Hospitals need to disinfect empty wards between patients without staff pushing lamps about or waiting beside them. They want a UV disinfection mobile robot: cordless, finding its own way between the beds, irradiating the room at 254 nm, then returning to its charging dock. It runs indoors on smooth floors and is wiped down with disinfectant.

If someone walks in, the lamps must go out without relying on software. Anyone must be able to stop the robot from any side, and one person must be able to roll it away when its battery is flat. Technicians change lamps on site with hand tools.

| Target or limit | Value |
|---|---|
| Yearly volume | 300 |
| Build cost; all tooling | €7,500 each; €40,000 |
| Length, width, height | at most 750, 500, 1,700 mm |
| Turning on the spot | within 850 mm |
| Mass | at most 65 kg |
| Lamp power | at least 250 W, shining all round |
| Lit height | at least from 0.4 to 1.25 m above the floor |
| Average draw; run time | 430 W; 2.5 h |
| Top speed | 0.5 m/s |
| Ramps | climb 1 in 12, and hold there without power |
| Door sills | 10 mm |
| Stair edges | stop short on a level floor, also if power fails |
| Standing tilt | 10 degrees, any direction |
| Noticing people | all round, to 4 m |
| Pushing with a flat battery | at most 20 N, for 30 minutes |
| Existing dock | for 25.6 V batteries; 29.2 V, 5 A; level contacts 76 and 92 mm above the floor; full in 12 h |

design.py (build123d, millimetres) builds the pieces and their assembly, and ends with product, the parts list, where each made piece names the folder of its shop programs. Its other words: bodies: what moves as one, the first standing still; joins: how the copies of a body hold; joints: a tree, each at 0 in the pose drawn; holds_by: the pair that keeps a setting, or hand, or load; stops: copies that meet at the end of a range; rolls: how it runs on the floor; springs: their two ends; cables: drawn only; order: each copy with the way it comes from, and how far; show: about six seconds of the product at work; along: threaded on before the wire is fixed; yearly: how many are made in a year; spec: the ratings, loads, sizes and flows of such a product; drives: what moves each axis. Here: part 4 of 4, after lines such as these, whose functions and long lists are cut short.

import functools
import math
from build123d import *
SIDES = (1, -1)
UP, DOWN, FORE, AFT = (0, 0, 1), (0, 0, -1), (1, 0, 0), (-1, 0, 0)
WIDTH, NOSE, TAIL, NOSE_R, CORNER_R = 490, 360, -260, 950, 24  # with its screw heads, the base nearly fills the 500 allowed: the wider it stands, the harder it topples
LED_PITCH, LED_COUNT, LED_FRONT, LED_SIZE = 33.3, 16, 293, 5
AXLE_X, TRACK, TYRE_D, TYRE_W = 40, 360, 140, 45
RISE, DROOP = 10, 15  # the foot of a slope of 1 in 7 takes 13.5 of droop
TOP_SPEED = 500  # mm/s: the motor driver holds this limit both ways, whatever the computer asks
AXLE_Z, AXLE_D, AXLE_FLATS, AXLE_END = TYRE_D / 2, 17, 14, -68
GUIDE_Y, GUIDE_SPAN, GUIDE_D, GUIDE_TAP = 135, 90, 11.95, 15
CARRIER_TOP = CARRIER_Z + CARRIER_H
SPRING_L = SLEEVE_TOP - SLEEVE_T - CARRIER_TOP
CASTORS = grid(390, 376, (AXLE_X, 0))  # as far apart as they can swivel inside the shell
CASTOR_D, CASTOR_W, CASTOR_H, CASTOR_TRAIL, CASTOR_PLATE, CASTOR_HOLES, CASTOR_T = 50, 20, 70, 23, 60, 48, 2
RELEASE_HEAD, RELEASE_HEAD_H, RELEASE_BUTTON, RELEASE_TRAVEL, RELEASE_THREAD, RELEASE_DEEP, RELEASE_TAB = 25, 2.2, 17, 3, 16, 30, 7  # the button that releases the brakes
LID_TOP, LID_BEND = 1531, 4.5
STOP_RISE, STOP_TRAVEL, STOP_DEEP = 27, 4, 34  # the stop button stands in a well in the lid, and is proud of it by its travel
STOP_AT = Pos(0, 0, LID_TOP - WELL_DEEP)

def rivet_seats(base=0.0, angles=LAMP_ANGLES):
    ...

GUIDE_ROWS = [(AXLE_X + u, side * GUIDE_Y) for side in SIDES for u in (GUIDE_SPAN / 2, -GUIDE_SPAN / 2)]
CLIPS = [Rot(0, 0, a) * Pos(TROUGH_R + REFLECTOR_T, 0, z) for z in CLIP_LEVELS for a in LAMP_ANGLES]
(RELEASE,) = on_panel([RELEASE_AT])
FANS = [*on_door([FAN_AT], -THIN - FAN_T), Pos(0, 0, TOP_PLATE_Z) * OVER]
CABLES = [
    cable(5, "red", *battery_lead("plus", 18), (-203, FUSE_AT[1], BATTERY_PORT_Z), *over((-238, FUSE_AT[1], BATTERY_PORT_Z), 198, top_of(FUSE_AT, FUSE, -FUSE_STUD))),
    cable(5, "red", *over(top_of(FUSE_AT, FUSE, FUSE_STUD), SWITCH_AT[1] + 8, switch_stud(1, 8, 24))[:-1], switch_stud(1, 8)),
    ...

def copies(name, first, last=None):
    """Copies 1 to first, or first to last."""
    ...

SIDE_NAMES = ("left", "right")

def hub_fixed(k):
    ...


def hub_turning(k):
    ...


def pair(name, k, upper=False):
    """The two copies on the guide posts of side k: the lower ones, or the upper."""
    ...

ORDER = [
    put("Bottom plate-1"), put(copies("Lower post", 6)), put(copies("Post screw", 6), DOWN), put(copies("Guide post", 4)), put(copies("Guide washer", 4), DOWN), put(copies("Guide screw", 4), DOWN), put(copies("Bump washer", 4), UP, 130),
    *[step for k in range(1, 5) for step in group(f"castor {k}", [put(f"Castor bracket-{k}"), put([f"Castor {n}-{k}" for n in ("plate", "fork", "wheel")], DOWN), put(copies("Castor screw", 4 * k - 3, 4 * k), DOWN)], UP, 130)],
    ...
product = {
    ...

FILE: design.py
    "bodies": {
        "frame": ["Bottom plate-1"],
        **{f"{side} carrier": [f"Wheel carrier-{k}", f"Axle cap-{k}", *pair("Axle screw", k), *pair("Guide bush", k), *pair("Guide bush", k, True), *pair("Bump washer", k, True), *hub_fixed(k)] for k, side in enumerate(SIDE_NAMES, 1)},
        **{f"{side} wheel": hub_turning(k) for k, side in enumerate(SIDE_NAMES, 1)},
        **{f"castor {part} {k}": [f"Castor {part}-{k}"] for k in range(1, 5) for part in ("fork", "wheel")},
        **{f"fan rotor {k}": [f"Fan rotor-{k}"] for k in (1, 2)},
        "stop head": ["Emergency stop head-1"], "release button": ["Brake release button-1"],
    },
    "joins": [
        *[[bush, f"Wheel carrier-{k}", "press"] for k in (1, 2) for bush in pair("Guide bush", k) + pair("Guide bush", k, True)],
        *[[washer, bush, "rests"] for washer, bush in zip(copies("Bump washer", 5, 8), copies("Guide bush", 5, 8))],
        *[[nut, "Rear panel-1", "press"] for nut in copies("Clinch nut", 4) + copies("Clinch nut", 13, 16)], *[[f"Clinch nut-{4 + k}", f"Lid bracket-{k}", "press"] for k in range(1, 5)],
        ["Cap drum-1", "Cap lid-1", "weld"], ["Stop well-1", "Cap lid-1", "weld"],  # TIG stitches from inside
        *[[f"{a}-{k}", f"{b}-{k}", "glue"] for k in (1, 2) for a, b in (("Battery pad", "Battery stop"), ("Light strip", "Light band"))],
        *[[nut, "Screen stand-1", "press"] for nut in copies("Clinch nut", 9, 12)],
        *[join for k in range(1, 7) for join in ([f"Deck boss-{k}", "Deck-1", "glue"], [f"Deck insert-{k}", f"Deck boss-{k}", "press"])],  # the knurled inserts are melted in
        *[[led, f"Light strip-{k // LED_COUNT + 1}", "solder"] for k, led in enumerate(copies("Strip LED", 2 * LED_COUNT))],
        ["Screen gasket-1", "Touch screen-1", "glue"], ["Antenna-1", "Upper plate-1", "glue"], ["Collar seal-1", "Deck-1", "glue"], ["Dust screen-1", "Service door-1", "magnet"],
        *[[rivet, "Column-1", "stake"] for rivet in copies("Reflector rivet", len(rivet_seats()))],
        *[[clip, f"UV lamp-{k % 8 + 1}", "clamp"] for k, clip in enumerate(copies("Lamp clip", len(CLIPS)))],
    ],
    "joints": [
        *[{"name": f"{side} suspension", "type": "slide", "on": "frame", "moves": f"{side} carrier", "at": [AXLE_X, s * GUIDE_Y, AXLE_Z], "axis": UP, "range": [-DROOP, RISE], "holds_by": "load"} for side, s in zip(SIDE_NAMES, SIDES)],  # the floor moves it against its springs
        *[{"name": f"{side} wheel", "type": "hinge", "on": f"{side} carrier", "moves": f"{side} wheel", "at": [AXLE_X, s * TRACK / 2, AXLE_Z], "axis": [0, 1, 0]} for side, s in zip(SIDE_NAMES, SIDES)],
        *[{"name": f"castor swivel {k}", "type": "hinge", "on": "frame", "moves": f"castor fork {k}", "at": [x, y, CASTOR_H], "axis": UP} for k, (x, y) in enumerate(CASTORS, 1)],
        *[{"name": f"castor roll {k}", "type": "hinge", "on": f"castor fork {k}", "moves": f"castor wheel {k}", "at": [x - CASTOR_TRAIL, y, CASTOR_D / 2], "axis": [0, 1, 0]} for k, (x, y) in enumerate(CASTORS, 1)],
        *[{"name": name, "type": "hinge", "on": "frame", "moves": f"fan rotor {k}", "at": list(fan.position), "axis": way} for k, (name, fan, way) in enumerate(zip(("rear fan", "cap fan"), FANS, (FORE, UP)), 1)],  # each fan has its own motor, which is only switched on and off
        {"name": "stop button", "type": "slide", "on": "frame", "moves": "stop head", "at": list(STOP_AT.position), "axis": DOWN, "range": [0, STOP_TRAVEL]},
        {"name": "brake release", "type": "slide", "on": "frame", "moves": "release button", "at": list(RELEASE.position), "axis": FORE, "range": [0, RELEASE_TRAVEL]},
    ],
    "stops": [{"joint": f"{side} suspension", "at": end, "between": between} for k, side in enumerate(SIDE_NAMES, 1)
              for end, between in ((-DROOP, [f"Guide bush-{2 * k}", f"Bump washer-{2 * k}"]), (RISE, [f"Bump washer-{2 * k + 4}", f"Stop sleeve-{2 * k}"]))],
    "springs": [{"copy": f"Suspension spring-{k + 1}", "from": [f"{SIDE_NAMES[k // 2]} carrier", [x, y, CARRIER_TOP]], "to": ["frame", [x, y, CARRIER_TOP + SPRING_L]]} for k, (x, y) in enumerate(GUIDE_ROWS)],
    "drives": [{"joint": f"{side} wheel", "by": [f"Hub motor stator-{k}", f"Hub motor rotor-{k}"], "rated": 3, "peak": 10, "speed": round(math.degrees(TOP_SPEED / AXLE_Z)), "brake": True} for k, side in enumerate(SIDE_NAMES, 1)],
    "rolls": {"along": FORE, "wheels": [[f"{side} wheel", f"Tyre-{k}"] for k, side in enumerate(SIDE_NAMES, 1)] + [[f"castor roll {k}", f"Castor wheel-{k}"] for k in range(1, 5)]},
    "cables": CABLES,
    "order": ORDER,
    "show": [
        {"light": True, "seconds": 0.8},
        {"move": {"roll": 600, "rear fan": 1440, "cap fan": 1440}, "seconds": 2},
        {"move": {"left suspension": RISE, "right suspension": RISE}, "seconds": 0.4},
        {"move": {"left suspension": 0, "right suspension": 0}, "seconds": 0.4},
        {"move": {f"castor swivel {k}": 180 for k in range(1, 5)}, "seconds": 0.8},
        {"move": {"roll": 0, "rear fan": 2880, "cap fan": 2880}, "seconds": 2},
    ],
    "spec": {"size": [None, WIDTH, LID_TOP + STOP_TRAVEL], "grams": 59000, "volts": 25.6, "watts": 430, "run_hours": 2.5},
}
